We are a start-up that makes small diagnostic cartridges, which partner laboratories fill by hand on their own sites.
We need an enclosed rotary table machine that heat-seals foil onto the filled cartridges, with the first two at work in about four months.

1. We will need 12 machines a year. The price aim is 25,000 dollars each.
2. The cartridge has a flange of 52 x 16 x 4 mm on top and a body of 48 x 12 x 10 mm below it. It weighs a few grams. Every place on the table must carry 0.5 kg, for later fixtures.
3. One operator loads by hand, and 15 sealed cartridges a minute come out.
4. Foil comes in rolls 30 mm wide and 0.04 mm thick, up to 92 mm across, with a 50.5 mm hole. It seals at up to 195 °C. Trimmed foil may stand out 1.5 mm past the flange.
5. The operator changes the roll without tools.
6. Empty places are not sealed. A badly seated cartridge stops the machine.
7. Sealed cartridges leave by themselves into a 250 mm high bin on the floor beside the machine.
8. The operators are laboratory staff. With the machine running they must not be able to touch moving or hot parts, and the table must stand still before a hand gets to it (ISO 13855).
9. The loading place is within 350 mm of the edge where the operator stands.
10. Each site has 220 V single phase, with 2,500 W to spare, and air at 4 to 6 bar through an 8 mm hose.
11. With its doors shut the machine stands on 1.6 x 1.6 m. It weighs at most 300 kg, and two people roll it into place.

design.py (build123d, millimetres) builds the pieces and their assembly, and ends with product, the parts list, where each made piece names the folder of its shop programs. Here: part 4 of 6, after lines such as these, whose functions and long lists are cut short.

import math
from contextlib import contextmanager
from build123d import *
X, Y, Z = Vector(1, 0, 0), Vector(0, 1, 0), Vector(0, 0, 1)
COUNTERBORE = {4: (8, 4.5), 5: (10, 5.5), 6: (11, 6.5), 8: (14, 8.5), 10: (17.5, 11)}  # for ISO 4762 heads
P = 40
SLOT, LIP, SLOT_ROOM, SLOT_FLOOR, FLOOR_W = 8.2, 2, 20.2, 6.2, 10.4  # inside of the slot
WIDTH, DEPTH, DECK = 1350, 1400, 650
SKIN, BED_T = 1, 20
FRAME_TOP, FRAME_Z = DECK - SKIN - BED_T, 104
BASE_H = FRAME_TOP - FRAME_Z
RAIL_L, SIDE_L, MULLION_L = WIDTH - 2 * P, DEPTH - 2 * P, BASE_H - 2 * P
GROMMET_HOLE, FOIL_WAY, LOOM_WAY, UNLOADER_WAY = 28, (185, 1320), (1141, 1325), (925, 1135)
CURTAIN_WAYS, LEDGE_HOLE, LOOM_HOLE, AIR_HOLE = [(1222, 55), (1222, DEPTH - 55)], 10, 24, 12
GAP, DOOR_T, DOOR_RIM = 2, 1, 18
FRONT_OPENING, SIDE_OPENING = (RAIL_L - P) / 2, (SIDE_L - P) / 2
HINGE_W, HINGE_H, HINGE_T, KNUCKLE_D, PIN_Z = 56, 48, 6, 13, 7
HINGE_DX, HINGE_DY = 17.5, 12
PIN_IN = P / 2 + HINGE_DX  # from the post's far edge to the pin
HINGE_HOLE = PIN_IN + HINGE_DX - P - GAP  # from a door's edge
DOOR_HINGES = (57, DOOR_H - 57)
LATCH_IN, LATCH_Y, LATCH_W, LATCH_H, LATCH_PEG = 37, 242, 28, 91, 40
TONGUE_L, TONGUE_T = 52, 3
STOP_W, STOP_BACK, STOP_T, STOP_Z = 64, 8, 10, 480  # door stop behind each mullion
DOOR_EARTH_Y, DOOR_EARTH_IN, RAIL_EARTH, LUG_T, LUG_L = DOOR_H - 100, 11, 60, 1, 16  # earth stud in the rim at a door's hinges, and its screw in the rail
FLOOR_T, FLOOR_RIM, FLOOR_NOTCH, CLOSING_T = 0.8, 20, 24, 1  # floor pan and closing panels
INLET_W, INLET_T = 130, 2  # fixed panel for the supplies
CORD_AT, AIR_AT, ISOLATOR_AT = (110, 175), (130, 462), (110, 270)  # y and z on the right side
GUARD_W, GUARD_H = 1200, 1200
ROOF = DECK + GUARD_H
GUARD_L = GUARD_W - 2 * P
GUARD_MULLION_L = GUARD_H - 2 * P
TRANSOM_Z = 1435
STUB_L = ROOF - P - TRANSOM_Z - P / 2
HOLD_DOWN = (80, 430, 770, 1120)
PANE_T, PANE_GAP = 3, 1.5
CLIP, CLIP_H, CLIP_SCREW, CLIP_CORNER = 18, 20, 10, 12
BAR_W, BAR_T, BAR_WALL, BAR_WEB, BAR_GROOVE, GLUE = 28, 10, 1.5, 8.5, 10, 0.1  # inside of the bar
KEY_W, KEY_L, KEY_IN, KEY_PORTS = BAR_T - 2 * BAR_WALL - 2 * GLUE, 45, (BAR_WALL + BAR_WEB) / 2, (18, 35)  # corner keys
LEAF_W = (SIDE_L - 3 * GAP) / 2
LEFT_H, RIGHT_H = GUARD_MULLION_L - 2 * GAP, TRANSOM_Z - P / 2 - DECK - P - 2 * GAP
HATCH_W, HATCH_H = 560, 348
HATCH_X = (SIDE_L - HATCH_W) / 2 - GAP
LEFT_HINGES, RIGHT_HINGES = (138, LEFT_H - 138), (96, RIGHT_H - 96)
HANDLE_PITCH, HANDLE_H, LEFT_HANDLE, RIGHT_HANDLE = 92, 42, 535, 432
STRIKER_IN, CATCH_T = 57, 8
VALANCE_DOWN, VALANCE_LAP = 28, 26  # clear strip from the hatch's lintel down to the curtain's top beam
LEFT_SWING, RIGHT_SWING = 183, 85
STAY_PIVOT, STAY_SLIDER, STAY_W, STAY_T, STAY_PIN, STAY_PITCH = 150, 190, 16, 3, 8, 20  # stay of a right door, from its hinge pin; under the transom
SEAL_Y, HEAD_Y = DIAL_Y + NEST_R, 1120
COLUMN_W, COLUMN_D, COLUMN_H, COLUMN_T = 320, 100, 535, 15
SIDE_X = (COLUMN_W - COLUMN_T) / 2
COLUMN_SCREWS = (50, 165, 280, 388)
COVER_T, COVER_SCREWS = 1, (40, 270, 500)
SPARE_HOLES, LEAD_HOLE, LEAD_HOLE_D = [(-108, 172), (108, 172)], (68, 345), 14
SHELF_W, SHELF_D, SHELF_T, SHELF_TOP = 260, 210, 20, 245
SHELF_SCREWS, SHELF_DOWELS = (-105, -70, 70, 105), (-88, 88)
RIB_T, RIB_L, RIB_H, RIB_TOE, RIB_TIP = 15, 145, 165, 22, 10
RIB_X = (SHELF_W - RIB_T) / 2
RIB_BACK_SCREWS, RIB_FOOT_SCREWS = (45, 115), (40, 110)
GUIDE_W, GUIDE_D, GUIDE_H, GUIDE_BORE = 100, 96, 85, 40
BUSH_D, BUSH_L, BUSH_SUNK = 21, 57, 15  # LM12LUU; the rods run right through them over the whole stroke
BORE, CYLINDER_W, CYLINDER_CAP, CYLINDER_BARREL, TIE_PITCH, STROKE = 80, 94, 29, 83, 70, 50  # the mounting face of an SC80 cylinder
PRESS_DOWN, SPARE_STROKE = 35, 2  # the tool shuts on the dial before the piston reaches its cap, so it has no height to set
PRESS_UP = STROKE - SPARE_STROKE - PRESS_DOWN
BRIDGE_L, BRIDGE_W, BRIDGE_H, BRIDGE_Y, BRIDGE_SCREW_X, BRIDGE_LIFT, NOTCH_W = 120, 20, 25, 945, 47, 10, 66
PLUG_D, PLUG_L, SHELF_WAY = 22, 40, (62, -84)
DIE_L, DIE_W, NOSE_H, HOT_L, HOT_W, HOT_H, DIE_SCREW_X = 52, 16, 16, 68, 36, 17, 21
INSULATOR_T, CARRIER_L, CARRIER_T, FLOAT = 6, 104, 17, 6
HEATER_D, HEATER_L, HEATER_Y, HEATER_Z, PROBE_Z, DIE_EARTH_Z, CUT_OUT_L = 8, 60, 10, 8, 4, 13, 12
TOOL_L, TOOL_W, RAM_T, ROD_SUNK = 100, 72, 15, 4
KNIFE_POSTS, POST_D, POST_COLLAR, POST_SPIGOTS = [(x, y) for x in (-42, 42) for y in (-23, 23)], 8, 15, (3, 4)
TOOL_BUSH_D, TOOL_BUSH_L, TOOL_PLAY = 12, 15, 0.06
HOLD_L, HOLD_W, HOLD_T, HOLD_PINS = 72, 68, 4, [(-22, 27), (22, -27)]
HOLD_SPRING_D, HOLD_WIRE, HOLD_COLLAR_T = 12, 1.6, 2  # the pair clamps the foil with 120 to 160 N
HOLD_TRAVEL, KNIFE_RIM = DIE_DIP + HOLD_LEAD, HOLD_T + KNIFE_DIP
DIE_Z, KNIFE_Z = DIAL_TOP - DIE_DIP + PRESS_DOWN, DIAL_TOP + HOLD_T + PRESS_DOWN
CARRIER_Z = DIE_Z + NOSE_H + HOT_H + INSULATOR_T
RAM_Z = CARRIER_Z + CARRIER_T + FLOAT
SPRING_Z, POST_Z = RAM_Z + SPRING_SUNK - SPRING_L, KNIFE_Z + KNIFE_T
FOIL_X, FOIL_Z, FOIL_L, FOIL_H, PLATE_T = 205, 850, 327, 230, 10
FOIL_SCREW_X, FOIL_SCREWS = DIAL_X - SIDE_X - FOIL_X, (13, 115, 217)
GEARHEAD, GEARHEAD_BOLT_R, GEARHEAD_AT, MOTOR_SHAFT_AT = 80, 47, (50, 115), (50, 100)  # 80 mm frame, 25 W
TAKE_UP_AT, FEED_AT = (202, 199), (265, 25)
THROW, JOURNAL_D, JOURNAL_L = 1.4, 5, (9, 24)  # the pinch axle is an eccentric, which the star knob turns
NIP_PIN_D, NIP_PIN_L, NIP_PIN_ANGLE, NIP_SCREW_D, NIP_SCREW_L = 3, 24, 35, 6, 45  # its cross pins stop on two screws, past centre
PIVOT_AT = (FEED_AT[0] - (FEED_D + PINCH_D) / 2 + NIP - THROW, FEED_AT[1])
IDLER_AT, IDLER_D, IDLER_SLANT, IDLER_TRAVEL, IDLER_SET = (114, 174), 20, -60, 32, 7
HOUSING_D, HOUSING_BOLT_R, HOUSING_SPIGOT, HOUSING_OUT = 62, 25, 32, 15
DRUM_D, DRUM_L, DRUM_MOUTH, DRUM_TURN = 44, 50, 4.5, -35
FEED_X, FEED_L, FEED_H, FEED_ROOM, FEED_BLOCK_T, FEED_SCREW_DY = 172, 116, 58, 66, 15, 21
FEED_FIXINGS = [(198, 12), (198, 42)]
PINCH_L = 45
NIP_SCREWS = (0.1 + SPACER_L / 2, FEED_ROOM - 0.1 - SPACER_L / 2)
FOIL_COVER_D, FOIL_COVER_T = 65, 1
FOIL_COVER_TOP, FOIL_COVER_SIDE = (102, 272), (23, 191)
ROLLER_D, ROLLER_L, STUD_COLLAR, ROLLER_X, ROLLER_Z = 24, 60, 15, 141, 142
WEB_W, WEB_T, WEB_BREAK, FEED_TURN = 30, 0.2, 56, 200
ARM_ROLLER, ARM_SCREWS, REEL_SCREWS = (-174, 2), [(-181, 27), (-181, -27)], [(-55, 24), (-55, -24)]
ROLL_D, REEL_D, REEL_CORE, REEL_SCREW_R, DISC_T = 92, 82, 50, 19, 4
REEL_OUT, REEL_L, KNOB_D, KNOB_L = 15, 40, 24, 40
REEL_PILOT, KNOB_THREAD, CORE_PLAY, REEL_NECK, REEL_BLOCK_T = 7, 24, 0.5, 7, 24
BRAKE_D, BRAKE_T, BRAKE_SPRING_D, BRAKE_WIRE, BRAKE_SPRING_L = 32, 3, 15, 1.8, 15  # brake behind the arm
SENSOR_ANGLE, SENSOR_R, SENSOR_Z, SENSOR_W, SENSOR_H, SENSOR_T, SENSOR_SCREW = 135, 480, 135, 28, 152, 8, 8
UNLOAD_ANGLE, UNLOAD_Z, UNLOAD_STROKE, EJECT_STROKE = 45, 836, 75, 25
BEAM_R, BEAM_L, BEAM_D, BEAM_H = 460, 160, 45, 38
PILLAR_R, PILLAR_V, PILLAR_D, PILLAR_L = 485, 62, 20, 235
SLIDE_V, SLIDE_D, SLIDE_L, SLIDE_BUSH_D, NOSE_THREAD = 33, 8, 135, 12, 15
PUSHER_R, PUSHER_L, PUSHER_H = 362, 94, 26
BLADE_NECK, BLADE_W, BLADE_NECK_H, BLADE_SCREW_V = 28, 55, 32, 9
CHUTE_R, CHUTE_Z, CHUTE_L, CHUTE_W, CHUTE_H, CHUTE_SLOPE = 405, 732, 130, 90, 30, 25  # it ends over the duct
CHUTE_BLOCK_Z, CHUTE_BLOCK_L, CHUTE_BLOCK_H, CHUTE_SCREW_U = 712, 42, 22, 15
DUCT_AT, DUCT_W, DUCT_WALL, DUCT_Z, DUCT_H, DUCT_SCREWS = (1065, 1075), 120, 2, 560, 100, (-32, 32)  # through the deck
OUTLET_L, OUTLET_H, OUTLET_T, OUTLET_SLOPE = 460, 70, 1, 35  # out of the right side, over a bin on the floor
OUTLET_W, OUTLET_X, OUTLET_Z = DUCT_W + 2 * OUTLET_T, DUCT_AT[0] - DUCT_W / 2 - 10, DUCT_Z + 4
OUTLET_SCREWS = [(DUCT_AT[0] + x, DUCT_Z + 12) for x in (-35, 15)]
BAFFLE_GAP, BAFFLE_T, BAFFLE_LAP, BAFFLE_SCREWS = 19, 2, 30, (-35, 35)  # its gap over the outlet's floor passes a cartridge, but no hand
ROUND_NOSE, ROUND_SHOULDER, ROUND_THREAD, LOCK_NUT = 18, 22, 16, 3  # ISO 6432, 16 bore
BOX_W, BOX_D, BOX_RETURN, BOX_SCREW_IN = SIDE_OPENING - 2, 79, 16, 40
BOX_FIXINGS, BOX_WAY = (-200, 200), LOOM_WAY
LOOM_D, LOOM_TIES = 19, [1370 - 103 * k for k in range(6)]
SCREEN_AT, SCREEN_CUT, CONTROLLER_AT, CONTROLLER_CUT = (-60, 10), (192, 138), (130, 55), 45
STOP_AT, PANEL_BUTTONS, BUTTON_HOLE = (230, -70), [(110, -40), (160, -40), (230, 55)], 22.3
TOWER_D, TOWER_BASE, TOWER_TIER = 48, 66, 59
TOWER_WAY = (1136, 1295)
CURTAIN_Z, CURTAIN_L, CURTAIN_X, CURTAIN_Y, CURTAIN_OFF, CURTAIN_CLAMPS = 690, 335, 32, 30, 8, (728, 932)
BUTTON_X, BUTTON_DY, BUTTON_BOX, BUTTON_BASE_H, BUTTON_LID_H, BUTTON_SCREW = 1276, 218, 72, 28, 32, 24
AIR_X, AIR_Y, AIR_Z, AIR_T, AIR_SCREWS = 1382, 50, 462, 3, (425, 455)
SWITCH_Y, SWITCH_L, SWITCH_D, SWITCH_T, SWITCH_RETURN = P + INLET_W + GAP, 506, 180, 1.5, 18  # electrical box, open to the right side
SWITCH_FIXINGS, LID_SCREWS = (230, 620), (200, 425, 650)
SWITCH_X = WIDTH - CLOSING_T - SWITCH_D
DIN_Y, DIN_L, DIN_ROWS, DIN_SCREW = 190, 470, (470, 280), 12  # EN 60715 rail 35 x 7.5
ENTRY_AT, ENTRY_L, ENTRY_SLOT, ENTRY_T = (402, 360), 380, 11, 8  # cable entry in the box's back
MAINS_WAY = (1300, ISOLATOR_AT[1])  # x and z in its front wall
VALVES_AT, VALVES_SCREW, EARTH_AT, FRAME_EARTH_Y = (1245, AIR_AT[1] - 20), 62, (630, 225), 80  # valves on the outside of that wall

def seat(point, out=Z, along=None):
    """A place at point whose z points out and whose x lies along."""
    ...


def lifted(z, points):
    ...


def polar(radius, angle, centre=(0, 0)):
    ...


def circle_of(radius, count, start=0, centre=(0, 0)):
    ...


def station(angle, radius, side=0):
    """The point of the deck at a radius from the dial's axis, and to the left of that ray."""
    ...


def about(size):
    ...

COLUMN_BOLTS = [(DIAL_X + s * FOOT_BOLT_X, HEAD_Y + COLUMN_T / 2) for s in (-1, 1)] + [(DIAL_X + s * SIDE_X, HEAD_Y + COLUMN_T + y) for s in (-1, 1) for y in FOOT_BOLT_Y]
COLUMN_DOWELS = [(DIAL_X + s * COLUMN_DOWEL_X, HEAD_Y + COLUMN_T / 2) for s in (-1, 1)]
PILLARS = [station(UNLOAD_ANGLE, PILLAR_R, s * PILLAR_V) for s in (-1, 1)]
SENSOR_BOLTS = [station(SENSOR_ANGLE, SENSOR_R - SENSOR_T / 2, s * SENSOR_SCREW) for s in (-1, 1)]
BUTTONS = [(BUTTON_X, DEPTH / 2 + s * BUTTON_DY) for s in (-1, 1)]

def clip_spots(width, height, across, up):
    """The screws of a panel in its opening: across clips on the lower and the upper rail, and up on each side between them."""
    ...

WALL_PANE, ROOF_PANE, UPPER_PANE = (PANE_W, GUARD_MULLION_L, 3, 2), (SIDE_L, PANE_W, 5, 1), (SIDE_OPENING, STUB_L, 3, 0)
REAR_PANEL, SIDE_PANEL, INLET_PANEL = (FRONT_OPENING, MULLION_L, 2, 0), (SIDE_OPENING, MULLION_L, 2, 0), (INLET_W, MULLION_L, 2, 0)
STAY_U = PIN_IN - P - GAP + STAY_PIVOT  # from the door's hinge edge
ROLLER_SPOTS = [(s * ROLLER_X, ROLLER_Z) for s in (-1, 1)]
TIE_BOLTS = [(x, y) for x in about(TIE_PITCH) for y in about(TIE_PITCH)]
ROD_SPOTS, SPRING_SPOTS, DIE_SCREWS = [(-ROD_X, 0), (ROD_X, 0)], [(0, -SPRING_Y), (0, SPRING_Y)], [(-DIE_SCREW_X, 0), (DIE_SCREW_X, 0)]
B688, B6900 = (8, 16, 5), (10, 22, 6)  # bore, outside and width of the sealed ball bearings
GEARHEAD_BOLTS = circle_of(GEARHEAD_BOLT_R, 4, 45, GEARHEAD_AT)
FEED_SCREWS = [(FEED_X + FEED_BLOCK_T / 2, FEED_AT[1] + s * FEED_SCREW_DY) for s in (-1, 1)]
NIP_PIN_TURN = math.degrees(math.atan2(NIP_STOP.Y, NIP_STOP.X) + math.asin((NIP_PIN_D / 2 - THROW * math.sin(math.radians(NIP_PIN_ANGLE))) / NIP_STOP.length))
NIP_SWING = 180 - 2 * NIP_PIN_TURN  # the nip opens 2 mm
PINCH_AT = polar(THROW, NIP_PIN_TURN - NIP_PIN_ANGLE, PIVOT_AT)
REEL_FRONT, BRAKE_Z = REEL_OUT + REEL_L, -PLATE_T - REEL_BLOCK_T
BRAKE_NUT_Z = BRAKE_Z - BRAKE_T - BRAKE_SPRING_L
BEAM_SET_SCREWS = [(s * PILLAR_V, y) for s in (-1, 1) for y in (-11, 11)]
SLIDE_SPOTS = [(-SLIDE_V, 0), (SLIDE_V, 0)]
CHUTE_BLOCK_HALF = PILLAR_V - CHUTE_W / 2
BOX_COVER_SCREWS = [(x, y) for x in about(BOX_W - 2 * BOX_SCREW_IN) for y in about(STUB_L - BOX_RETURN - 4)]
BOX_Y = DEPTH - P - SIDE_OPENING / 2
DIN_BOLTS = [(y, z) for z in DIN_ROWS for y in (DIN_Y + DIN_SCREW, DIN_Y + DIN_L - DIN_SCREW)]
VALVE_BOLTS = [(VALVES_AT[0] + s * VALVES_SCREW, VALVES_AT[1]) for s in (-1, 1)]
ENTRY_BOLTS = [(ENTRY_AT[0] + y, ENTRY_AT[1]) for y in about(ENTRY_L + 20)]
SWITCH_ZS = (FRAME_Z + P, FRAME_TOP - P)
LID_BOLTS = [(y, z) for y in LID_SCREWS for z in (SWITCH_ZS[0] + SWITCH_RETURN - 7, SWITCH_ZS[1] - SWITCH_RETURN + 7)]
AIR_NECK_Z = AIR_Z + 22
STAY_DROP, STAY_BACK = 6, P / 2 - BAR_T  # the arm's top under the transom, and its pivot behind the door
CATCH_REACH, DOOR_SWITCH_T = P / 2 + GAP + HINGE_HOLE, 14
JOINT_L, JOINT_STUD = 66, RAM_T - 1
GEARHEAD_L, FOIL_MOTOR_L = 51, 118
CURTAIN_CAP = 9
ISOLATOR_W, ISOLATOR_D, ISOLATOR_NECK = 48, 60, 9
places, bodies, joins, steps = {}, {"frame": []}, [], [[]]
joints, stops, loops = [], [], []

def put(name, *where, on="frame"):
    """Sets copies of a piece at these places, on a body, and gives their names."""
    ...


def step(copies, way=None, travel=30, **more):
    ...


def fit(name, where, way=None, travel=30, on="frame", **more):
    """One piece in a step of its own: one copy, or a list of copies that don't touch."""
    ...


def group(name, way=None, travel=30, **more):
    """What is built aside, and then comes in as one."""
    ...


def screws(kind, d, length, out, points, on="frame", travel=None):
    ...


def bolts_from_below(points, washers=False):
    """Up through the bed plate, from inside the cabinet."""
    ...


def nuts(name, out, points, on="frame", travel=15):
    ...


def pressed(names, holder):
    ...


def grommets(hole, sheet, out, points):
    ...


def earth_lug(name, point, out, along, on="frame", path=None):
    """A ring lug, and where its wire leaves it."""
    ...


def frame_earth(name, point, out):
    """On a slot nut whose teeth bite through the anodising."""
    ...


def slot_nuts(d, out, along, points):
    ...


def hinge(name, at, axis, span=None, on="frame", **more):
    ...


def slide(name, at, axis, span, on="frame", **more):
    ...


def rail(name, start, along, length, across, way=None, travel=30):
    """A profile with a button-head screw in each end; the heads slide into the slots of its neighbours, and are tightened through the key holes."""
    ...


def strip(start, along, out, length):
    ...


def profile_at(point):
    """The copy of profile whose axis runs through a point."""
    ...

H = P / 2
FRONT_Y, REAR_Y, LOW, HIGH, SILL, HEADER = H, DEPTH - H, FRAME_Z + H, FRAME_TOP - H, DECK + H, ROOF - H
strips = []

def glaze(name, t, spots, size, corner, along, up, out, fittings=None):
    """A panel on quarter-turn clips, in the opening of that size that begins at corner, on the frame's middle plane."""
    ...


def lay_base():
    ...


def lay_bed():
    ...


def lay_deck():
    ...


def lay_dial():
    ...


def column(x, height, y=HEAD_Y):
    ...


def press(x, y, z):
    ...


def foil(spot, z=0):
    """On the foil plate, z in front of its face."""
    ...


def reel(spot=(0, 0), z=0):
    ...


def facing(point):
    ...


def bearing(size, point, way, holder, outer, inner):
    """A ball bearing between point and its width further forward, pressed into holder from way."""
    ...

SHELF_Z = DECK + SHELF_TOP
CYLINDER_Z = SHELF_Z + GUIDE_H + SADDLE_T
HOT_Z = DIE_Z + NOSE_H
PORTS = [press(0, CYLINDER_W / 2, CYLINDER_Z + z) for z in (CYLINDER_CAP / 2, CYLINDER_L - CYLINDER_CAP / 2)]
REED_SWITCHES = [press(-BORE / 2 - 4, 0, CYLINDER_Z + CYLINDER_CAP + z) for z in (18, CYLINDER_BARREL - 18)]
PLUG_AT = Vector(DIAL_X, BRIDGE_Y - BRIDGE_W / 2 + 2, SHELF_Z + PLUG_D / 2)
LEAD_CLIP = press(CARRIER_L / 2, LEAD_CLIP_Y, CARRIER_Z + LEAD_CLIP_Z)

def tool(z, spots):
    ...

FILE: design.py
def lay_die():
    fit("Hot die", Pos(press(0, 0, DIE_Z)), on="die")
    fit("Cartridge heater", [seat(press(HEATER_L / 2, s * HEATER_Y, HOT_Z + HEATER_Z), X) for s in (-1, 1)], X, HOT_L, "die")
    screws("Set", 4, 5, Z, [press(0, s * HEATER_Y, HOT_Z + HEATER_Z + HEATER_D / 2 - 0.02 + 5) for s in (-1, 1)], "die")
    fit("Thermocouple", seat(press(HOT_L / 2, 0, HOT_Z + PROBE_Z), X, Y), X, 10, "die")
    screws("Button", 4, 6, X, [press(HOT_L / 2, 0, HOT_Z + DIE_EARTH_Z)], "die")  # for the earth wire alone
    fit("Thermal cut-out", seat(press(-HOT_L / 2, 0, HOT_Z + HOT_H / 2), -X, Y), -X, 10, "die")
    fit("Insulator", Pos(press(0, 0, HOT_Z + HOT_H)), Z, on="die")
    with group("die carrier with bushes", Z):
        carrier = fit("Die carrier", Pos(press(0, 0, CARRIER_Z)), on="die")
        pressed(fit("Tool bush", [Pos(p) for p in tool(CARRIER_Z + (CARRIER_T - TOOL_BUSH_L) / 2, KNIFE_POSTS)], Z, 20, "die"), carrier)
    screws("Countersunk", 6, 35, Z, tool(CARRIER_Z + CARRIER_T, DIE_SCREWS), "die")
    fit("Lead clip", seat(LEAD_CLIP, X, Y), X, 15, "die")
    screws("Button", 4, 8, X, [LEAD_CLIP + X * 1.2], "die")


def lay_tool():
    ram = fit("Ram plate", Pos(press(0, 0, RAM_Z)), on="press")
    pressed(fit("Tool bush", [Pos(p) for p in tool(RAM_Z, HOLD_PINS)], -Z, 20, "press"), ram)
    fit("Guide rod", [Pos(p) for p in tool(RAM_Z + RAM_T - ROD_SUNK, ROD_SPOTS)], Z, on="press")
    screws("Countersunk", 6, 20, -Z, tool(RAM_Z, ROD_SPOTS), "press")
    fit("Die spring", [Pos(p) for p in tool(SPRING_Z, SPRING_SPOTS)], -Z, on="press")
    with group("hot die on its carrier", -Z):
        lay_die()
    posts = fit("Knife post", [Pos(p) for p in tool(POST_Z, KNIFE_POSTS)], -Z, 60, "press")
    screws("Cap", 5, 16, Z, tool(RAM_Z + RAM_T - COUNTERBORE[5][1], KNIFE_POSTS), "press")
    fit("Hold-down spring", [Pos(p) for p in tool(POST_Z + HOLD_COLLAR_T, HOLD_PINS)], -Z, 65, "press")
    pins = fit("Hold-down pin", [Pos(p) for p in tool(KNIFE_Z - HOLD_TRAVEL, HOLD_PINS)], -Z, 75, "hold-down")
    knife = fit("Foil knife", seat(press(0, 0, POST_Z), -Z, X), -Z, on="press")
    screws("Button", 5, 12, -Z, tool(KNIFE_Z, KNIFE_POSTS), "press")
    face = KNIFE_Z - HOLD_TRAVEL - HOLD_T
    plate = fit("Hold-down", Pos(press(0, 0, face)), -Z, on="hold-down")
    screws("Countersunk", 4, 10, -Z, tool(face, HOLD_PINS), "hold-down")
    slide("press", press(0, 0, RAM_Z), -Z, [-PRESS_UP, PRESS_DOWN])
    slide("die", press(0, 0, DIE_Z), Z, [0, FLOAT], "press", holds_by="load")
    slide("hold-down", press(0, 0, face), Z, [0, HOLD_TRAVEL], "press")
    for joint, at, between in (("press", -PRESS_UP, ["Piston rod-1", "Cylinder rear cap-1"]), ("press", PRESS_DOWN, [plate, "Dial-1"]), ("die", 0, ["Die carrier-1", posts[0]]), ("die", FLOAT, ["Die carrier-1", ram]),
                               ("hold-down", 0, [pins[0], knife]), ("hold-down", HOLD_TRAVEL, [plate, knife])):
        stops.append({"joint": joint, "at": at, "between": between})


def lay_column():
    back = HEAD_Y + COLUMN_T
    plate = fit("Head plate", facing(column(0, 0, back)))
    pressed(fit("Dowel", [Pos(x, y, DECK - 10) for x, y in COLUMN_DOWELS], -Z, 15), plate)
    joins.append([fit(f"Grommet {LEAD_HOLE_D}", facing(column(*LEAD_HOLE)), -Y, 25), plate, "snap"])
    fit("Column side", [seat(column(s * SIDE_X - COLUMN_T / 2, 0, back), X, Y) for s in (-1, 1)], Y)
    screws("Cap", 6, 20, -Y, [column(s * SIDE_X, z, HEAD_Y + COUNTERBORE[6][1]) for s in (-1, 1) for z in COLUMN_SCREWS])
    with group("shelf with dowels", -Y):
        shelf = fit("Head shelf", Pos(press(0, 0, SHELF_Z - SHELF_T)))
        left, right = (column(x, SHELF_TOP - SHELF_T / 2) for x in SHELF_DOWELS)
        pressed([fit("Dowel", seat(left - Y * 10, Y), Y, 15), fit("Diamond pin", seat(right, Y, Z), Y, 15)], shelf)
        fit("Lead gland", seat(press(*SHELF_WAY, SHELF_Z - SHELF_T), -Z), -Z, 15)
    screws("Cap", 8, 35, Y, [column(x, SHELF_TOP - SHELF_T / 2, back) for x in SHELF_SCREWS])
    fit("Shelf rib", [seat(column(s * RIB_X + RIB_T / 2, SHELF_TOP), -X, -Y) for s in (-1, 1)], Z)
    screws("Cap", 6, 30, Y, [column(s * RIB_X, SHELF_TOP + z, back) for s in (-1, 1) for z in RIB_BACK_SCREWS])
    screws("Cap", 6, 25, -Z, [column(s * RIB_X, SHELF_TOP - SHELF_T + COUNTERBORE[6][1], HEAD_Y - y) for s in (-1, 1) for y in RIB_FOOT_SCREWS])
    fit("Ball bushing", [Pos(press(x, y, SHELF_Z - BUSH_SUNK)) for x, y in ROD_SPOTS], Z, BUSH_SUNK + 5)  # shut in between the shelf and the guide block
    fit("Guide block", Pos(press(0, 0, SHELF_Z)), Z, 55)
    fit("Cylinder saddle", Pos(press(0, 0, SHELF_Z + GUIDE_H)), Z)
    face = press(0, 0, CYLINDER_Z)
    with group("press cylinder", Z, 220):
        step(put("Cylinder front cap", Pos(face)) + put("Cylinder barrel", Pos(face + Z * CYLINDER_CAP)) + put("Cylinder rear cap", Pos(face + Z * (CYLINDER_CAP + CYLINDER_BARREL)))
             + put("Reed switch", *[seat(p, -X, Y) for p in REED_SWITCHES]) + put("Piston rod", Pos(face), on="press"))
        fit("Thin nut M20", Pos(press(0, 0, RAM_Z + RAM_T + JOINT_L)), -Z, 40, "press")
        fit("Floating joint", Pos(press(0, 0, RAM_Z + RAM_T)), -Z, on="press")
    screws("Cap", 10, 120, -Z, [press(x, y, SHELF_Z - SHELF_T + COUNTERBORE[10][1]) for x, y in TIE_BOLTS])
    fit("Speed controller", [seat(p, Y, X) for p in PORTS], Y, 25)
    with group("sealing tool", -Z, 140):
        lay_tool()
    feet = [column(s * BRIDGE_SCREW_X, SHELF_TOP, BRIDGE_Y) for s in (-1, 1)]
    fit("Bridge foot", [Pos(p) for p in feet], Z)
    fit("Heater plug", facing(PLUG_AT), Z)
    fit("Plug bridge", facing(column(0, SHELF_TOP + BRIDGE_LIFT, BRIDGE_Y + BRIDGE_W / 2)), Z)
    screws("Cap", 6, 50, Z, [p + Z * (BRIDGE_LIFT + BRIDGE_H) for p in feet])
    screws("Set", 5, 12, Z, [column(0, SHELF_TOP + PLUG_D + 12, BRIDGE_Y)])


def guide_roller(name, root):
    fit("Roller stud", facing(root), -Y, 15)
    start = root - Y * STUD_COLLAR
    with group(name + " with bearings", -Y, ROLLER_L + 5):
        tube = fit("Guide roller", facing(start), on=name)
        bearing(B688, start, Y, tube, name, "frame")
        bearing(B688, start - Y * (ROLLER_L - B688[2]), -Y, tube, name, "frame")
    screws("Button", 5, 8, -Y, [start - Y * (ROLLER_L + 0.1)])
    hinge(name, start, Y)


def foil_pulley(name, spot, body, turn=0):
    up = Z.rotate(Axis.Y, -turn)
    fit(name, seat(foil(spot, -PLATE_T), Y, up.cross(Y)), Y, 30, body)
    screws("Set", 4, 6, up, [foil(spot, -PLATE_T - 5) + up * 10.5], body)
    hinge(body, foil(spot), Y)


def lay_pinch_roller():
    t, turn = PLATE_T, Rot(0, 0, NIP_PIN_TURN)
    start, along = t + (FEED_ROOM - PINCH_L) / 2, X.rotate(Axis.Y, -NIP_PIN_TURN)
    axle = fit("Pinch axle", facing(foil(PINCH_AT, t)) * turn, on="nip")
    fit("Pinch spacer", facing(foil(PINCH_AT, t + 0.1)) * turn, Y, 25, "nip")
    with group("pinch roller with bearings", -Y, 85):
        tube = fit("Pinch roller", facing(foil(PINCH_AT, start)), on="pinch")
        bearing(B688, foil(PINCH_AT, start), Y, tube, "pinch", "nip")
        bearing(B688, foil(PINCH_AT, start + PINCH_L - B688[2]), -Y, tube, "pinch", "nip")
    fit("Pinch spacer", facing(foil(PINCH_AT, start + PINCH_L)) * turn, -Y, 40, "nip")
    hinge("nip", foil(PIVOT_AT, start), -Y, [0, NIP_SWING], holds_by=[tube, "Feed roller tyre-1"])
    hinge("pinch", foil(PINCH_AT, start), Y, on="nip")
    return pressed(fit("Cross pin", [seat(foil(PINCH_AT, t + z) - along * NIP_PIN_L / 2, along) for z in NIP_SCREWS], along, 22, "nip"), axle)


def lay_foil_drive():
    t, front = PLATE_T, PLATE_T + FEED_ROOM
    with group("foil drive", -Y):
        fit("Foil plate", facing(foil((0, 0), -t)))
        with group("take-up housing", -Y):
            housing = fit("Take-up housing", facing(foil(TAKE_UP_AT)))
            bearing(B6900, foil(TAKE_UP_AT, -t), Y, housing, "frame", "take-up")
            bearing(B6900, foil(TAKE_UP_AT, HOUSING_OUT - B6900[2]), -Y, housing, "frame", "take-up")
        screws("Cap", 4, 12, -Y, [foil(p, 5) for p in circle_of(HOUSING_BOLT_R, 4, 0, TAKE_UP_AT)])
        fit("Take-up spindle", facing(foil(TAKE_UP_AT)) * Rot(0, 0, DRUM_TURN), -Y, 55, "take-up")
        back_plate = fit("Feed back plate", facing(foil((0, 0))), -Y)
        screws("Cap", 6, 20, Y, [foil(p, -t) for p in FEED_FIXINGS])
        bearing(B6900, foil(FEED_AT, t - B6900[2]), -Y, back_plate, "frame", "feed")
        fit("Feed shaft", facing(foil(FEED_AT)), -Y, 50, "feed")
        step(put("Feed roller core", facing(foil(FEED_AT, t + 2)), on="feed") + put("Feed roller tyre", facing(foil(FEED_AT, t + 12)), on="feed"), -Y, 75)
        screws("Set", 4, 6, Z, [foil(FEED_AT, t + 7) + Z * 11.5], "feed")
        with group("pinch roller on its axle", -Y, 85):
            pins = lay_pinch_roller()
        with group("feed block with the stop screws", path=[-X * 50, -Y * 80]):
            fit("Feed block", facing(foil((FEED_X + FEED_BLOCK_T / 2, FEED_AT[1]), t)))
            tips = screws("Hexagon", NIP_SCREW_D, NIP_SCREW_L, -X, [foil((FEED_X, FEED_AT[1]), t + z) for z in NIP_SCREWS])
        stops.extend({"joint": "nip", "at": at, "between": [pins[0], tips[0]]} for at in (0, NIP_SWING))
        with group("feed front plate", -Y):
            plate = fit("Feed front plate", facing(foil((0, 0), front)))
            bearing(B6900, foil(FEED_AT, front), Y, plate, "frame", "feed")
        screws("Cap", 5, 80, -Y, [foil(p, front + t - COUNTERBORE[5][1]) for p in FEED_SCREWS])
        fit("Star knob", facing(foil(PIVOT_AT, front + t + 0.5)), -Y, 25, "nip")
        screws("Set", 4, 5, Z, [foil(PIVOT_AT, front + t + 6.5) + Z * (JOURNAL_D / 2 - 0.03 + 5)], "nip")
        step(put("Foil motor", facing(foil(GEARHEAD_AT))) + put("Foil motor shaft", facing(foil(MOTOR_SHAFT_AT)), on="foil motor"), -Y, 40)
        screws("Cap", 5, 60, -Y, [foil(p, GEARHEAD_L) for p in GEARHEAD_BOLTS])
        foil_pulley("Foil pulley", MOTOR_SHAFT_AT, "foil motor")
        foil_pulley("Foil pulley", FEED_AT, "feed")
        foil_pulley("Slip pulley", TAKE_UP_AT, "take-up", DRUM_TURN)
        step(put("Idler hub", seat(foil(IDLER_AT, -t), Y)) + put("Idler wheel", seat(foil(IDLER_AT, -t - 9.5), Y), on="idler"), Y)
        screws("Cap", 6, 45, Y, [foil(IDLER_AT, -t - 23)])
        nuts("Nut M6", -Y, [foil(IDLER_AT)])
        hinge("idler", foil(IDLER_AT, -t - 15), Y)
        fit("Foil belt", facing(foil((0, 0), -t - 20)), in_place="wound")
    screws("Cap", 6, 16, -Y, [foil((FOIL_SCREW_X, y), -COUNTERBORE[6][1]) for y in FOIL_SCREWS])
    fit("Belt cover", facing(foil((0, 0), -t - FOIL_COVER_D)), Y, 80)
    screws("Button", 3, 6, Z, [foil((x, FOIL_H + FOIL_COVER_T), -t / 2) for x in FOIL_COVER_TOP])
    screws("Button", 3, 6, -X, [foil((-FOIL_COVER_T, y), -t / 2) for y in FOIL_COVER_SIDE])


def lay_reel():
    fit("Reel arm", facing(reel(z=-PLATE_T)), -Y)
    screws("Cap", 6, 16, -Y, [reel(p, -COUNTERBORE[6][1]) for p in ARM_SCREWS])
    with group("reel block with bearings", Y):
        holder = fit("Reel block", facing(reel(z=BRAKE_Z)))
        bearing(B6900, reel(z=-PLATE_T - B6900[2]), -Y, holder, "frame", "reel")
        bearing(B6900, reel(z=BRAKE_Z + 0.5), Y, holder, "frame", "reel")
    screws("Cap", 4, 12, -Y, [reel(p, -COUNTERBORE[4][1]) for p in REEL_SCREWS])
    fit("Reel spindle", facing(reel()), -Y, 75, "reel")
    washer = fit("Brake washer", facing(reel(z=BRAKE_Z - BRAKE_T)), Y, 40, "reel")
    fit("Brake spring", facing(reel(z=BRAKE_NUT_Z)), Y, 35, "reel")
    nuts("Lock nut M10", Y, [reel(z=BRAKE_NUT_Z)], "reel", 20)
    fit("Reel hub", facing(reel(z=REEL_OUT)), -Y, 60, "reel")
    screws("Set", 4, 6, Z, [reel(z=REEL_OUT + REEL_NECK / 2) + Z * 10.5], "reel", 45)
    fit("Foil roll", facing(reel(z=REEL_FRONT - WEB_W)), -Y, 50, "reel")
    with group("reel knob with its disc", -Y):
        fit("Reel knob", facing(reel(z=REEL_FRONT)), on="reel")
        fit("Reel disc", facing(reel(z=REEL_FRONT)), -Y, 45, "reel")
        screws("Button", 4, 10, -Y, [reel(p, REEL_FRONT + DISC_T) for p in circle_of(REEL_SCREW_R, 2, 60)], "reel")
    hinge("reel", reel(z=REEL_OUT), Y, holds_by=[washer, holder])
    guide_roller("arm roller", reel(ARM_ROLLER))
    guide_roller("left roller", column(*ROLLER_SPOTS[0]))
    guide_roller("right roller", column(*ROLLER_SPOTS[1]))

def lay_head():
    with group("head", Z, 60):
        lay_column()
        lay_foil_drive()
        lay_reel()
    bolts_from_below(COLUMN_BOLTS, washers=True)
    rear = HEAD_Y + COLUMN_D + COVER_T
    fit("Column cover", facing(column(0, 0, rear)), Y, 110)
    screws("Button", 4, 8, Y, [column(s * SIDE_X, z, rear) for s in (-1, 1) for z in COVER_SCREWS])
    screws("Button", 4, 8, Z, [column(0, COLUMN_H + COVER_T, HEAD_Y + COLUMN_T / 2)])
    for name in ("Fresh foil", "Waste foil"):
        fit(name, facing((0, SEAL_Y + WEB_W / 2, 0)), in_place="threaded")


OUTWARD, ACROSS, SENSOR_RAY = Vector(polar(1, UNLOAD_ANGLE)), Vector(polar(1, UNLOAD_ANGLE + 90)), Vector(polar(1, SENSOR_ANGLE))
SENSOR_AT, SENSOR_L = Vector(*station(SENSOR_ANGLE, SENSOR_R), DECK + SENSOR_Z), 42


def unloader(radius, side=0, z=UNLOAD_Z):
    return Vector(*station(UNLOAD_ANGLE, radius, side), z)


def inward(point):
    return seat(point, -OUTWARD, -ACROSS)


def lay_stations():
    fit("Sensor bracket", seat(SENSOR_AT - Z * SENSOR_Z, -SENSOR_RAY, SENSOR_RAY.cross(Z)), Z)
    screws("Cap", 4, 30, -Z, lifted(FRAME_TOP, SENSOR_BOLTS), travel=100)
    nose = SENSOR_AT - SENSOR_RAY * 14
    step(put("Nest sensor", seat(nose, -SENSOR_RAY)) + put("Sensor tail", seat(nose + SENSOR_RAY * SENSOR_L, -SENSOR_RAY)), SENSOR_RAY, 20)
    nuts("Thin nut M12", -SENSOR_RAY, [SENSOR_AT - SENSOR_RAY * SENSOR_T])
    nuts("Thin nut M12", SENSOR_RAY, [SENSOR_AT], travel=55)
    fit("Unloader pillar", [Pos(x, y, DECK) for x, y in PILLARS], Z)
    bolts_from_below(PILLARS)
    grip = PILLAR_D / 2
    with group("chute", Z, PILLAR_L):
        down = OUTWARD.rotate(Axis((0, 0, 0), ACROSS), CHUTE_SLOPE)
        fit("Chute", seat(unloader(CHUTE_R, 0, CHUTE_Z), down.cross(ACROSS), down))
        for s in (-1, 1):
            fit("Chute block", seat(unloader(PILLAR_R, s * PILLAR_V, CHUTE_BLOCK_Z), Z, OUTWARD * s), ACROSS * s)
            radii = (PILLAR_R - CHUTE_SCREW_U, PILLAR_R + CHUTE_SCREW_U)
            screws("Cap", 4, 40, ACROSS * s, [unloader(r, s * (PILLAR_V + CHUTE_BLOCK_HALF), CHUTE_BLOCK_Z) for r in radii])
            nuts("Nut M4", -ACROSS * s, [unloader(r, s * (CHUTE_W / 2 - SKIN), CHUTE_BLOCK_Z) for r in radii], travel=8)
    for s in (-1, 1):
        screws("Set", 6, 8, ACROSS * s, [unloader(PILLAR_R, s * (PILLAR_V + grip + 8), CHUTE_BLOCK_Z)])
    with group("unloader", Z, 80):
        beam = fit("Unloader beam", inward(unloader(BEAM_R + BEAM_D)))
        joins.extend([bush, beam, "press"] for bush in fit("Slide bush", [inward(unloader(BEAM_R + 30, v)) for v, _ in SLIDE_SPOTS], -OUTWARD, 35))
        nose = inward(unloader(BEAM_R + NOSE_THREAD))
        step(put("Unloader cylinder", nose) + put("Unloader rod", nose * Pos(0, 0, UNLOAD_STROKE), on="unloader"), OUTWARD, 150)
        back = PUSHER_R + PLATE_T
        fit("Thin nut M6", inward(unloader(back + LOCK_NUT)), -OUTWARD, 20, "unloader")
        fit("Pusher plate", inward(unloader(back)), -OUTWARD, 15, "unloader")
        fit("Slide rod", [seat(unloader(back, v), OUTWARD) for v, _ in SLIDE_SPOTS], OUTWARD, 140, "unloader")
        screws("Cap", 4, 12, -OUTWARD, [unloader(PUSHER_R + COUNTERBORE[4][1], v) for v, _ in SLIDE_SPOTS], "unloader")
        fit("Pusher blade", inward(unloader(back, 0, UNLOAD_Z - PUSHER_H / 2)), -Z, on="unloader")
        screws("Cap", 4, 35, Z, [unloader(PUSHER_R + PLATE_T / 2, s * BLADE_SCREW_V, UNLOAD_Z + PUSHER_H / 2) for s in (-1, 1)], "unloader")
    screws("Set", 6, 16, -OUTWARD, [unloader(PILLAR_R - grip - 16, v, UNLOAD_Z + z) for v, z in BEAM_SET_SCREWS])
    slide("unloader", unloader(BEAM_R), OUTWARD, [0, UNLOAD_STROKE])


# Units on the DIN rails: width, height, depth, terminals a side, and the row and y of each copy
MODULES = {
    "Breaker": ((36, 82, 70, 2), [(0, 235)]),
    "Contactor": ((45, 77, 86, 4), [(0, 278), (0, 325)]),
    "Fuse holder": ((18, 80, 62, 1), [(0, 359), (0, 379)]),
    "Solid-state relay": ((23, 90, 100, 2), [(0, 403), (0, 432)]),
    "Inverter": ((68, 128, 110, 6), [(0, 495)]),
    "Power supply": ((40, 90, 100, 4), [(0, 570)]),
    "Motor capacitor": ((24, 60, 45, 2), [(0, 615)]),
    "Terminal row": ((96, 48, 46, 12), [(1, 270)]),
    "Safety relay": ((45, 99, 114, 8), [(1, 345)]),
    "Curtain relay": ((23, 99, 114, 4), [(1, 382)]),
    "Two-hand relay": ((23, 99, 114, 4), [(1, 408)]),
    "PLC": ((150, 90, 83, 16), [(1, 500)]),
}
PLATE_X = SWITCH_X + SWITCH_T
VALVES_ON, MAINS_GLAND = Vector(VALVES_AT[0], SWITCH_Y, VALVES_AT[1]), Vector(MAINS_WAY[0], SWITCH_Y, MAINS_WAY[1])


def cord_gland(point, out, t):
    fit("Cord gland", seat(point, out), out, 15)
    nuts("Gland nut", -out, [point - out * t])


def lay_electrical_box():
    box = fit("Electrical box", seat((SWITCH_X, 0, 0), X, Y))
    for y, z in LID_BOLTS:
        toward = Z if z < sum(SWITCH_ZS) / 2 else -Z
        pressed([fit("Clinch nut M4", seat((SWITCH_X + SWITCH_D - SWITCH_T, y, z), -X), path=[-X * 5, toward * 20])], box)
    rails = fit("DIN rail", [seat((PLATE_X, DIN_Y, z), X, Y) for z in DIN_ROWS], X, SWITCH_D)
    screws("Button", 5, 10, X, [(PLATE_X + 1, y, z) for y, z in DIN_BOLTS])
    earth_lug("box", (PLATE_X, *EARTH_AT), X, -Z)
    screws("Button", 5, 10, X, [(PLATE_X + LUG_T, *EARTH_AT)])
    nuts("Nut M5", -X, [(SWITCH_X, y, z) for y, z in DIN_BOLTS + [EARTH_AT]])
    fit("Cable entry", seat((SWITCH_X, *ENTRY_AT), -X, Y), -X)
    screws("Button", 5, 16, -X, [(SWITCH_X - ENTRY_T, y, z) for y, z in ENTRY_BOLTS])
    nuts("Nut M5", X, [(PLATE_X, y, z) for y, z in ENTRY_BOLTS])
    fit("Valve bank", seat(VALVES_ON, -Y, X), -Y)
    screws("Cap", 5, 35, -Y, [(x, SWITCH_Y - 24, z) for x, z in VALVE_BOLTS])
    nuts("Nut M5", Y, [(x, SWITCH_Y + SWITCH_T, z) for x, z in VALVE_BOLTS])
    cord_gland(MAINS_GLAND, -Y, SWITCH_T)
    for name, (_, spots) in MODULES.items():
        units = fit(name, [seat((PLATE_X, y, DIN_ROWS[row]), X, Y) for row, y in spots], X, 15)
        joins.extend([copy, rails[row], "snap"] for copy, (row, _) in zip(units, spots))


def lay_electrics():
    for x, y in BUTTONS:
        top = DECK + BUTTON_BASE_H + BUTTON_LID_H
        step(put("Button box", Pos(x, y, DECK)) + put("Button lid", Pos(x, y, DECK + BUTTON_BASE_H)) + put("Button bezel", Pos(x, y, top)) + put("Button cap", Pos(x, y, top + 6)), Z)
        screws("Button", 4, 10, -Z, [(x, y + s * BUTTON_SCREW, DECK - SKIN) for s in (-1, 1)], travel=80)
    fixings = [(out, [Vector(WIDTH - H, y, z) for y in SWITCH_FIXINGS]) for z, out in zip(SWITCH_ZS, (Z, -Z))]
    for out, points in fixings:
        slot_nuts(6, out, Y, points)
    with group("electrical box with its units", X, SWITCH_D + 20):
        lay_electrical_box()
    for out, points in fixings:
        fit("Button screw M6x10", [seat(p + out * SWITCH_T, out) for p in points], path=[out * 40, X * 60])
    fit("Service panel", seat((SWITCH_X + SWITCH_D, 0, 0), X, Y), X)
    screws("Button", 4, 8, X, [(WIDTH, y, z) for y, z in LID_BOLTS])
    frame_earth("frame", Vector(WIDTH - P, FRAME_EARTH_Y, HIGH), -X)


def box_face(spot, z=0):
    """On the control box as the operator sees it, z outside its face."""
    return Vector(GUARD_W + z, BOX_Y + spot[0], TRANSOM_Z + H + STUB_L / 2 + spot[1])


def lay_guard():
    left, middle, right = H, GUARD_W / 2, GUARD_W - H
    with group("guard frame", Z, 700):
        rail("Guard sill", (P, FRONT_Y, SILL), X, GUARD_L, Z)
        rail("Guard mullion", (middle, FRONT_Y, DECK + P), Z, GUARD_MULLION_L, X, X, GUARD_W)
        rail("Guard header", (P, FRONT_Y, HEADER), X, GUARD_L, Z, X, GUARD_W)
        rail("Side rail", (middle, P, HEADER), Y, SIDE_L, Z, X, GUARD_W)
        rail("Guard header", (P, REAR_Y, HEADER), X, GUARD_L, Z, X, GUARD_W)
        rail("Guard mullion", (middle, REAR_Y, DECK + P), Z, GUARD_MULLION_L, X, X, GUARD_W)
        rail("Guard sill", (P, REAR_Y, SILL), X, GUARD_L, Z, X, GUARD_W)
        posts = fit("Guard post", [Pos(x, y, DECK) for x in (left, right) for y in (FRONT_Y, REAR_Y)], Z, GUARD_H + 10)
        for x in (left, right):
            rail("Side rail", (x, P, SILL), Y, SIDE_L, Z, -Z, 50)
        rail("Side rail", (left, P, HEADER), Y, SIDE_L, Z, Z, 50)
        with group("transom", Z, 450):
            rail("Side rail", (right, P, TRANSOM_Z), Y, SIDE_L, Z)
            rail("Guard stub", (right, DEPTH / 2, TRANSOM_Z + H), Z, STUB_L, X, Y, DEPTH)
            rail("Side rail", (right, P, HEADER), Y, SIDE_L, Z, Y, DEPTH)
    for y in (FRONT_Y, REAR_Y):
        screws("Cap", 6, 55, Z, [(x, y, SILL + SLOT_FLOOR) for x in HOLD_DOWN], travel=80)
    joins.extend([cap, post, "press"] for cap, post in zip(fit("Post cap", [Pos(p.position + Z * GUARD_H) for p in places["Guard post"][:3]], Z, 15), posts))
    foot = Pos(right, REAR_Y, ROOF)
    step(put("Tower base", foot) + [put(f"{colour} lamp", foot * Pos(0, 0, TOWER_BASE + k * TOWER_TIER))[0] for k, colour in enumerate(("Green", "Amber", "Red"))], Z, 15)


def lay_control_box():
    fixings = [(out, [box_face((x, s * STUB_L / 2), -H) for x in BOX_FIXINGS]) for s, out in ((-1, Z), (1, -Z))]
    for out, points in fixings:
        slot_nuts(6, out, Y, points)
    cover_screws = [box_face(p, -BOX_D) for p in BOX_COVER_SCREWS]
    with group("control box", -X, 60):
        box = fit("Control box", seat(box_face((0, 0)), -X, -Y))
        grommets(LOOM_HOLE, box, -Z, [(*BOX_WAY, TRANSOM_Z + H)])
        grommets(LEDGE_HOLE, box, Z, [(*TOWER_WAY, ROOF - P)])
        for point in cover_screws:
            toward = Z if point.Z < box_face((0, 0)).Z else -Z
            joins.append([fit("Clinch nut M4", seat(point + X * SKIN, X), path=[X * 5, toward * 20]), box, "press"])
        for name, spot in (("Touch screen", SCREEN_AT), ("Temperature controller", CONTROLLER_AT)):
            joins.append([fit(name, seat(box_face(spot), X, Y), X, 75), box, "snap"])
        fit("Emergency stop", seat(box_face(STOP_AT), X), X, 45)
        fit("Panel button", [seat(box_face(p), X) for p in PANEL_BUTTONS], X, 45)
        nuts("Panel nut M22", -X, [box_face(p, -SKIN) for p in [STOP_AT, *PANEL_BUTTONS]], travel=45)
    for out, points in fixings:
        screws("Button", 6, 10, out, [p + out * SKIN for p in points], travel=35)
    fit("Control box cover", seat(box_face((0, 0), -BOX_D), -X, -Y), -X)
    screws("Button", 4, 8, -X, [p - X * SKIN for p in cover_screws])
    fit("Cable tie", [Pos(*LOOM_WAY, z) for z in LOOM_TIES], in_place="tied")


def lay_panes():
    middle, right = GUARD_W / 2, GUARD_W - H
    for y, out in ((FRONT_Y, -Y), (REAR_Y, Y)):
        for x in (P, middle + H):
            glaze("Wall pane", PANE_T, clip_spots(*WALL_PANE), WALL_PANE, (x, y, DECK + P), X, Z, out)
    for name, x in (("Left roof pane", middle - H), ("Right roof pane", GUARD_W - P)):
        glaze(name, PANE_T, clip_spots(*ROOF_PANE), ROOF_PANE, (x, P, HEADER), Y, -X, Z)
    glaze("Upper pane", PANE_T, clip_spots(*UPPER_PANE), UPPER_PANE, (right, P, TRANSOM_Z + H), Y, Z, X)


class Door:
    """Where a door hangs: the lower corner of its outer face at the hinge edge, the way to its free edge, and the way out."""

    def __init__(self, name, corner, along, out, heights, thickness):
        self.name, self.corner, self.along, self.out, self.thickness = name, Vector(corner), along, out, thickness
        self.pins = [self.at(PIN_IN - P - GAP, z) for z in heights]
        self.bolts = [[p + along * s * HINGE_DX + Z * dz for p in self.pins for dz in (-HINGE_DY, HINGE_DY)] for s in (-1, 1)]
        slot_nuts(5, out, Z, self.bolts[0])

    def at(self, u, v, w=0):
        return self.corner + self.along * u + Z * v + self.out * w

    def add_hinges(self, length):
        for pin in self.pins:
            place = seat(pin, self.out, self.along)
            step(put("Hinge frame leaf", place) + put("Hinge door leaf", place, on=self.name), self.out, 10)
        screws("Countersunk", 5, length, self.out, [p + self.out * HINGE_T for p in self.bolts[1]], self.name)
        nuts("Nut M5", -self.out, [p - self.out * self.thickness for p in self.bolts[1]], self.name)

    def hang(self, swing, **more):
        screws("Countersunk", 5, 12, self.out, [p + self.out * HINGE_T for p in self.bolts[0]])
        hinge(self.name, self.pins[0] + self.out * PIN_Z, self.along.cross(self.out), [0, swing], **more)


cabinet_doors = []


def door_stop(point, along, out):
    slot_nuts(5, -out, Z, [point])
    stop = fit("Door stop", seat(point - Z * STOP_T / 2, Z, along), -out)
    screws("Button", 5, 16, -out, [point - out * STOP_BACK])
    return stop


def cabinet_door_at(piece, opening, corner, along, out, stop):
    door, latch = Door(piece.lower(), corner, along, out, DOOR_HINGES, DOOR_T), piece.lower().replace("door", "latch")
    pivot = door.at(opening - 2 * GAP - LATCH_IN, LATCH_Y)
    bond = at_height(door.at(RAIL_EARTH, 0, -P), HIGH)
    slot_nuts(5, -out, along, [bond])
    frame_earth(door.name + " rail", bond, -out)
    with group(door.name + " with fittings", out, 60):
        sheet, stud = fit(piece, seat(door.corner, -out, out.cross(Z)), on=door.name), door.at(0, DOOR_EARTH_Y, -DOOR_EARTH_IN)
        joins.append([fit("Clinch stud", seat(stud, along), -along, 15, door.name), sheet, "press"])
        earth_lug(door.name, stud + along * DOOR_T, along, -Z, door.name)
        nuts("Nut M5", along, [stud + along * (DOOR_T + LUG_T)], door.name)
        door.add_hinges(12)
        place = seat(pivot, out, Z.cross(out))
        pair = step(put("Latch body", place, on=door.name) + put("Latch handle", place, on=latch), out, 50)
        nuts("Panel nut M22", -out, [pivot - out * DOOR_T], door.name, 50)
    door.hang(100, holds_by="hand", after={latch: 90})
    stops.append({"joint": door.name, "at": 0, "between": [sheet, stop]})
    cabinet_doors.append(door)
    fit("Latch tongue", seat(pivot - out * P, -out, along), -out, 10, latch)
    screws("Button", 4, 8, -out, [pivot - out * (P + TONGUE_T)], latch)
    hinge(latch, pivot, along.cross(Z), [0, 90], door.name, holds_by=pair)


door_switches = []


def edge_bar(door, piece, start, run, inside, way=None, travel=30):
    return fit(piece, seat(door.at(*start, -BAR_T / 2), run.cross(inside), run), way, travel, door.name)


def stile(door, piece, u, span, inside, travel=None, top=1):
    """An upright bar, with a corner key glued into each end; top is its upper mitre."""
    with group(f"{piece.lower()} of the {door.name}", travel and door.along, travel):
        bar, keys = edge_bar(door, piece, (u, span[0]), Z, door.along * inside), []
        for v, up, mitre in ((span[0], 1, 1), (span[1], -1, top)):
            leg, corner = door.along * inside * mitre, door.at(u + inside * KEY_IN, v + up * mitre * KEY_IN, -BAR_T / 2)
            keys.append(fit("Corner key", seat(corner, leg.cross(Z * up), leg), -Z * up, KEY_L + BAR_W, door.name))
    joins.extend([key, bar, "glue"] for key in keys)
    return bar, keys


def glaze_door(door, side, height):
    """Bars and pane slide together from the door's free edge."""
    along, normal, right = door.along, door.along.cross(Z), side == "Right"
    hinged, (low, high) = stile(door, f"{side} hinge stile", 0, (0, height), 1)
    bottom = edge_bar(door, "Right bottom rail" if right else "Door rail", (0, 0), along, Z, along, KEY_L + BAR_W)
    top = edge_bar(door, "Right top rail" if right else "Door rail", (0, height), along, -Z, along, KEY_L + BAR_W)
    glass = fit(f"{side} door pane", seat(door.at(0, 0, -BAR_T / 2) - normal * PANE_T / 2, normal, along), along, LEAF_W, door.name)
    bars, corners = [hinged, bottom, top], [(low, bottom), (high, top)]
    if right:
        jamb, (low, high) = stile(door, "Hatch jamb", HATCH_X, (0, HATCH_H), -1, HATCH_W, top=-1)
        lintel = edge_bar(door, "Hatch lintel", (HATCH_X, HATCH_H), along, Z, along, HATCH_W)
        bars, corners, bottom = bars + [jamb, lintel], corners + [(low, bottom), (high, lintel)], lintel
    meeting, (low, high) = stile(door, f"{side} meeting stile", LEAF_W, (HATCH_H * right, height), -1, KEY_L + BAR_W)
    joins.extend([*pair, "glue"] for pair in corners + [(low, bottom), (high, top)] + [(bar, glass) for bar in bars + [meeting]])
    if right:
        middle = door.at((HATCH_X + LEAF_W) / 2, HATCH_H + (VALANCE_LAP - VALANCE_DOWN) / 2)
        joins.append([fit("Hatch valance", seat(middle, door.out, along), door.out, on=door.name), lintel, "glue"])


def door_stay(door):
    name, fixing = door.name + " stay", door.at(STAY_U, RIGHT_H - HINGE_HOLE)
    pivot = door.at(STAY_U, RIGHT_H + GAP - STAY_DROP - STAY_T, -H)
    root = door.at(STAY_U - STAY_PIVOT + STAY_SLIDER, RIGHT_H + GAP, -H)
    _, arm, slider = step(put("Stay bracket", seat(fixing - door.out * BAR_T, -door.out, door.out.cross(Z)), on=door.name) + put("Stay arm", seat(pivot, Z, door.along), on=name) + put("Stay slider", seat(root, -Z)), path=[-Z * 30, -door.out * 80])
    screws("Button", 5, 16, door.out, [fixing + door.along * u for u in about(STAY_PITCH)], door.name)
    screws("Button", 5, 20, -Z, [root - Z * 12])
    hinge(name, pivot, Z, on=door.name)
    loops.append({"between": [name, "frame"], "type": "slot", "at": root - Z * (STAY_DROP + STAY_T / 2), "axis": Z, "along": door.along})
    stops.append({"joint": door.name, "at": RIGHT_SWING, "between": [arm, slider]})


def guard_door_at(name, corner, along, out):
    side, heights, handle, height, foot, swing = ("Left", LEFT_HINGES, LEFT_HANDLE, LEFT_H, LEAF_W, LEFT_SWING) if out == -X else ("Right", RIGHT_HINGES, RIGHT_HANDLE, RIGHT_H, HATCH_X, RIGHT_SWING)
    door = Door(name, corner, along, out, heights, BAR_T)
    strikers = [(door.at(foot - STRIKER_IN, HINGE_HOLE), Z), (door.at(LEAF_W - STRIKER_IN, height - HINGE_HOLE), -Z)]
    catches = []
    for piece, (point, toward) in zip(("Door switch", "Door catch"), strikers):
        root = point - out * P - toward * CATCH_REACH
        slot_nuts(5, -out, Y, [root])
        catches.append(fit(piece, seat(root, -out, out.cross(toward)), -out, 15))
        screws("Countersunk", 5, 16, -out, [root - out * CATCH_T], travel=40)
    door_switches.append(strikers[0][0] - out * (P + CATCH_T + DOOR_SWITCH_T))
    if side == "Right":
        slot_nuts(5, -Z, Y, [door.at(STAY_U - STAY_PIVOT + STAY_SLIDER, height + GAP, -H)])
    with group(name + " with fittings", out, 60):
        glaze_door(door, side, height)
        door.add_hinges(25)
        grip = door.at(LEAF_W - HINGE_HOLE, handle)
        fit("Door handle", seat(grip, out, Z), out, on=name)
        screws("Button", 5, 16, -out, [grip + Z * z - out * BAR_T for z in about(HANDLE_PITCH)], name)
        pins = [fit(piece, seat(p - out * BAR_T, -out), -out, on=name) for piece, (p, _) in zip(("Door actuator", "Door striker"), strikers)]
        screws("Button", 5, 16, out, [p for p, _ in strikers], name)
    door.hang(swing, holds_by="hand")  # two magnets hold it shut
    stops.append({"joint": name, "at": 0, "between": [pins[0], catches[0]]})
    if side == "Right":
        door_stay(door)


CURTAINS = [Vector(GUARD_W + CURTAIN_OFF + CURTAIN_X / 2, y, CURTAIN_Z) for y in (CURTAIN_Y / 2, DEPTH - CURTAIN_Y / 2)]
INLET_X = WIDTH - H + CLIP / 2 + INLET_T
AIR, CORD, ISOLATOR = Vector(AIR_X, AIR_Y, AIR_Z), Vector(INLET_X, *CORD_AT), Vector(INLET_X - INLET_T, *ISOLATOR_AT)
PLUG_LIES, COUPLING_LIES = Vector(1500, -340, 0), Vector(1272, -465, 7)


def lay_doors():
    z = DECK + P + GAP
    for end, y, along in (("front", P + GAP, Y), ("rear", DEPTH - P - GAP, -Y)):
        guard_door_at(f"left {end} guard door", (0, y, z), along, -X)
        guard_door_at(f"right {end} guard door", (GUARD_W, y, z), along, X)
    for foot, beam in zip(CURTAINS, (Y, -Y)):
        clamps = [Vector(foot.X, foot.Y, z) for z in CURTAIN_CLAMPS]
        bolts = [p + beam * (H - CURTAIN_Y / 2) - X * (CURTAIN_X / 2 + CURTAIN_OFF) for p in clamps]
        slot_nuts(5, X, Z, bolts)
        fit("Curtain clamp", [seat(p, X.cross(beam), X) for p in clamps], X)
        screws("Countersunk", 5, 16, X, [p + X * (CURTAIN_OFF - 0.1) for p in bolts])
        place = seat(foot, Z, beam.cross(Z))
        step(put("Curtain bar", place * Pos(0, 0, CURTAIN_CAP)) + put("Curtain window", place * Pos(0, 0, CURTAIN_CAP)) + put("Curtain cap", place, place * Pos(0, 0, CURTAIN_L - CURTAIN_CAP)) + put("Curtain plug", place), Z, 290)
        screws("Button", 5, 6, -beam, [p + X * 10 - beam * (CURTAIN_Y / 2 + 6) for p in clamps])
    z = FRAME_Z + P + GAP
    front, side = door_stop(Vector(WIDTH / 2, P, STOP_Z), -X, -Y), door_stop(Vector(P, DEPTH / 2, STOP_Z), Y, -X)
    cabinet_door_at("Front left door", FRONT_OPENING, (P + GAP, 0, z), X, -Y, front)
    cabinet_door_at("Front right door", FRONT_OPENING, (WIDTH - P - GAP, 0, z), -X, -Y, front)
    cabinet_door_at("Side front door", SIDE_OPENING, (0, P + GAP, z), Y, -X, side)
    cabinet_door_at("Side rear door", SIDE_OPENING, (0, DEPTH - P - GAP, z), -Y, -X, side)


def inlet_fittings():
    cord_gland(CORD, X, INLET_T)
    grommets(AIR_HOLE, "Inlet panel-1", X, [(INLET_X, *AIR_AT)])
    fit("Isolator body", seat(ISOLATOR, X, Y), -X)
    nuts("Panel nut M22", X, [ISOLATOR + X * INLET_T], travel=25)
    fit("Isolator handle", seat(ISOLATOR + X * ISOLATOR_NECK, X, Y), X)
    screws("Button", 3, 6, X, [ISOLATOR + X * (ISOLATOR_NECK + 12)], travel=16)


def lay_outlet():
    down = X.rotate(Axis.Y, OUTLET_SLOPE)
    fit("Outlet chute", seat((OUTLET_X, DUCT_AT[1], OUTLET_Z), down.cross(Y), down), path=[-Z * 45, X * 400])
    for out in (-Y, Y):
        points = [Vector(x, DUCT_AT[1], z) for x, z in OUTLET_SCREWS]
        screws("Button", 4, 8, out, [p + out * OUTLET_W / 2 for p in points])
        fit("Nut M4", [seat(p + out * (DUCT_W / 2 - DUCT_WALL), -out) for p in points], path=[-out * 20, Z * 100])
    edge = Vector(DUCT_AT[0] + DUCT_W / 2, DUCT_AT[1], DUCT_Z)
    fit("Outlet baffle", seat(edge, X, Y), X)
    points = [edge + Vector(0, y, BAFFLE_LAP / 2) for y in BAFFLE_SCREWS]
    screws("Button", 4, 8, X, [p + X * BAFFLE_T for p in points])
    fit("Nut M4", [seat(p - X * DUCT_WALL, -X) for p in points], path=[-X * 20, Z * 100])


def lay_services():
    glaze("Inlet panel", INLET_T, clip_spots(*INLET_PANEL), INLET_PANEL, (WIDTH - H, P, FRAME_Z + P), Y, Z, X, inlet_fittings)
    glaze("Side panel", CLOSING_T, clip_spots(*SIDE_PANEL), SIDE_PANEL, (WIDTH - H, DEPTH / 2 + H, FRAME_Z + P), Y, Z, X)
    for x in (P, WIDTH / 2 + H):
        glaze("Rear panel", CLOSING_T, clip_spots(*REAR_PANEL), REAR_PANEL, (x, REAR_Y, FRAME_Z + P), X, Z, Y)
    bolts = [Vector(WIDTH, FRONT_Y, z) for z in AIR_SCREWS]
    slot_nuts(5, X, Z, bolts)
    fit("Air bracket", seat((WIDTH, 0, AIR_NECK_Z), X, Y), X)
    screws("Button", 5, 10, X, [p + X * AIR_T for p in bolts])
    step(put("Regulator body", Pos(AIR)) + put("Regulator knob", Pos(AIR + Z * 34)) + put("Filter bowl", Pos(AIR - Z * 22)) + put("Slide valve", seat(AIR - Y * 20, -Y)) + put("Hose fitting", seat(AIR - Y * 55, -Y)), -Z, 50)
    nuts("Regulator nut", Z, [AIR + Z * (22 + AIR_T)], travel=50)
    fit("Mains plug", seat(PLUG_LIES, Z, -Y), Z)
    fit("Hose coupling", seat(COUPLING_LIES, -Y), Z)


def broken_strip(start, out, length, hinges):
    """A strip up a post, in the lengths that its hinges leave."""
    marks = [0, *[z + s * HINGE_H / 2 for z in hinges for s in (-1, 1)], length]
    for low, high in zip(marks[::2], marks[1::2]):
        strip(Vector(start) + Z * low, Z, out, high - low)


def lay_strips():
    base_hinges, guard_hinges = [P + GAP + z for z in DOOR_HINGES], [P + GAP + z for z in LEFT_HINGES]
    for y, out in ((0, -Y), (DEPTH, Y)):
        for z, length in ((LOW, RAIL_L), (HIGH, RAIL_L), (SILL, GUARD_L), (HEADER, GUARD_L)):
            strip((P, y, z), X, out, length)
        strip((WIDTH / 2, y, FRAME_Z + P), Z, out, MULLION_L)
        strip((GUARD_W / 2, y, DECK + P), Z, out, GUARD_MULLION_L)
        for x in (H, WIDTH - H):
            broken_strip((x, y, FRAME_Z), out, BASE_H, base_hinges if y == 0 else [])
        for x in (H, GUARD_W - H):
            strip((x, y, DECK), Z, out, GUARD_H)
    for x, z, out in [(0, z, -X) for z in (LOW, HIGH, SILL, HEADER)] + [(WIDTH, z, X) for z in (LOW, HIGH)] + [(GUARD_W, z, X) for z in (SILL, TRANSOM_Z, HEADER)]:
        strip((x, P, z), Y, out, SIDE_L)
    for x, out in ((0, -X), (WIDTH, X)):
        strip((x, DEPTH / 2, FRAME_Z + P), Z, out, MULLION_L)
    for y in (FRONT_Y, REAR_Y):
        broken_strip((0, y, FRAME_Z), -X, BASE_H, base_hinges)
        broken_strip((0, y, DECK), -X, GUARD_H, guard_hinges)
    strip((WIDTH, REAR_Y, FRAME_Z), Z, X, BASE_H)
    strip((GUARD_W, DEPTH / 2, TRANSOM_Z + H), Z, X, STUB_L)
    joins.extend([copy, profile_at(point), "snap"] for copy, point in strips)


def lay_out():
    lay_base()
    slot_nuts(6, Z, X, [(x, y, FRAME_TOP) for x in HOLD_DOWN for y in (FRONT_Y, REAR_Y)])
    slot_nuts(5, -X, Y, [(WIDTH - P, FRAME_EARTH_Y, HIGH)])
    lay_bed()
    lay_outlet()
    lay_deck()
    lay_dial()
    lay_head()
    lay_stations()
    lay_electrics()
    lay_guard()
    lay_doors()
    lay_control_box()
    lay_panes()
    lay_services()
    lay_strips()


def copies(name, piece):
    return [place * piece for place in places[name]]
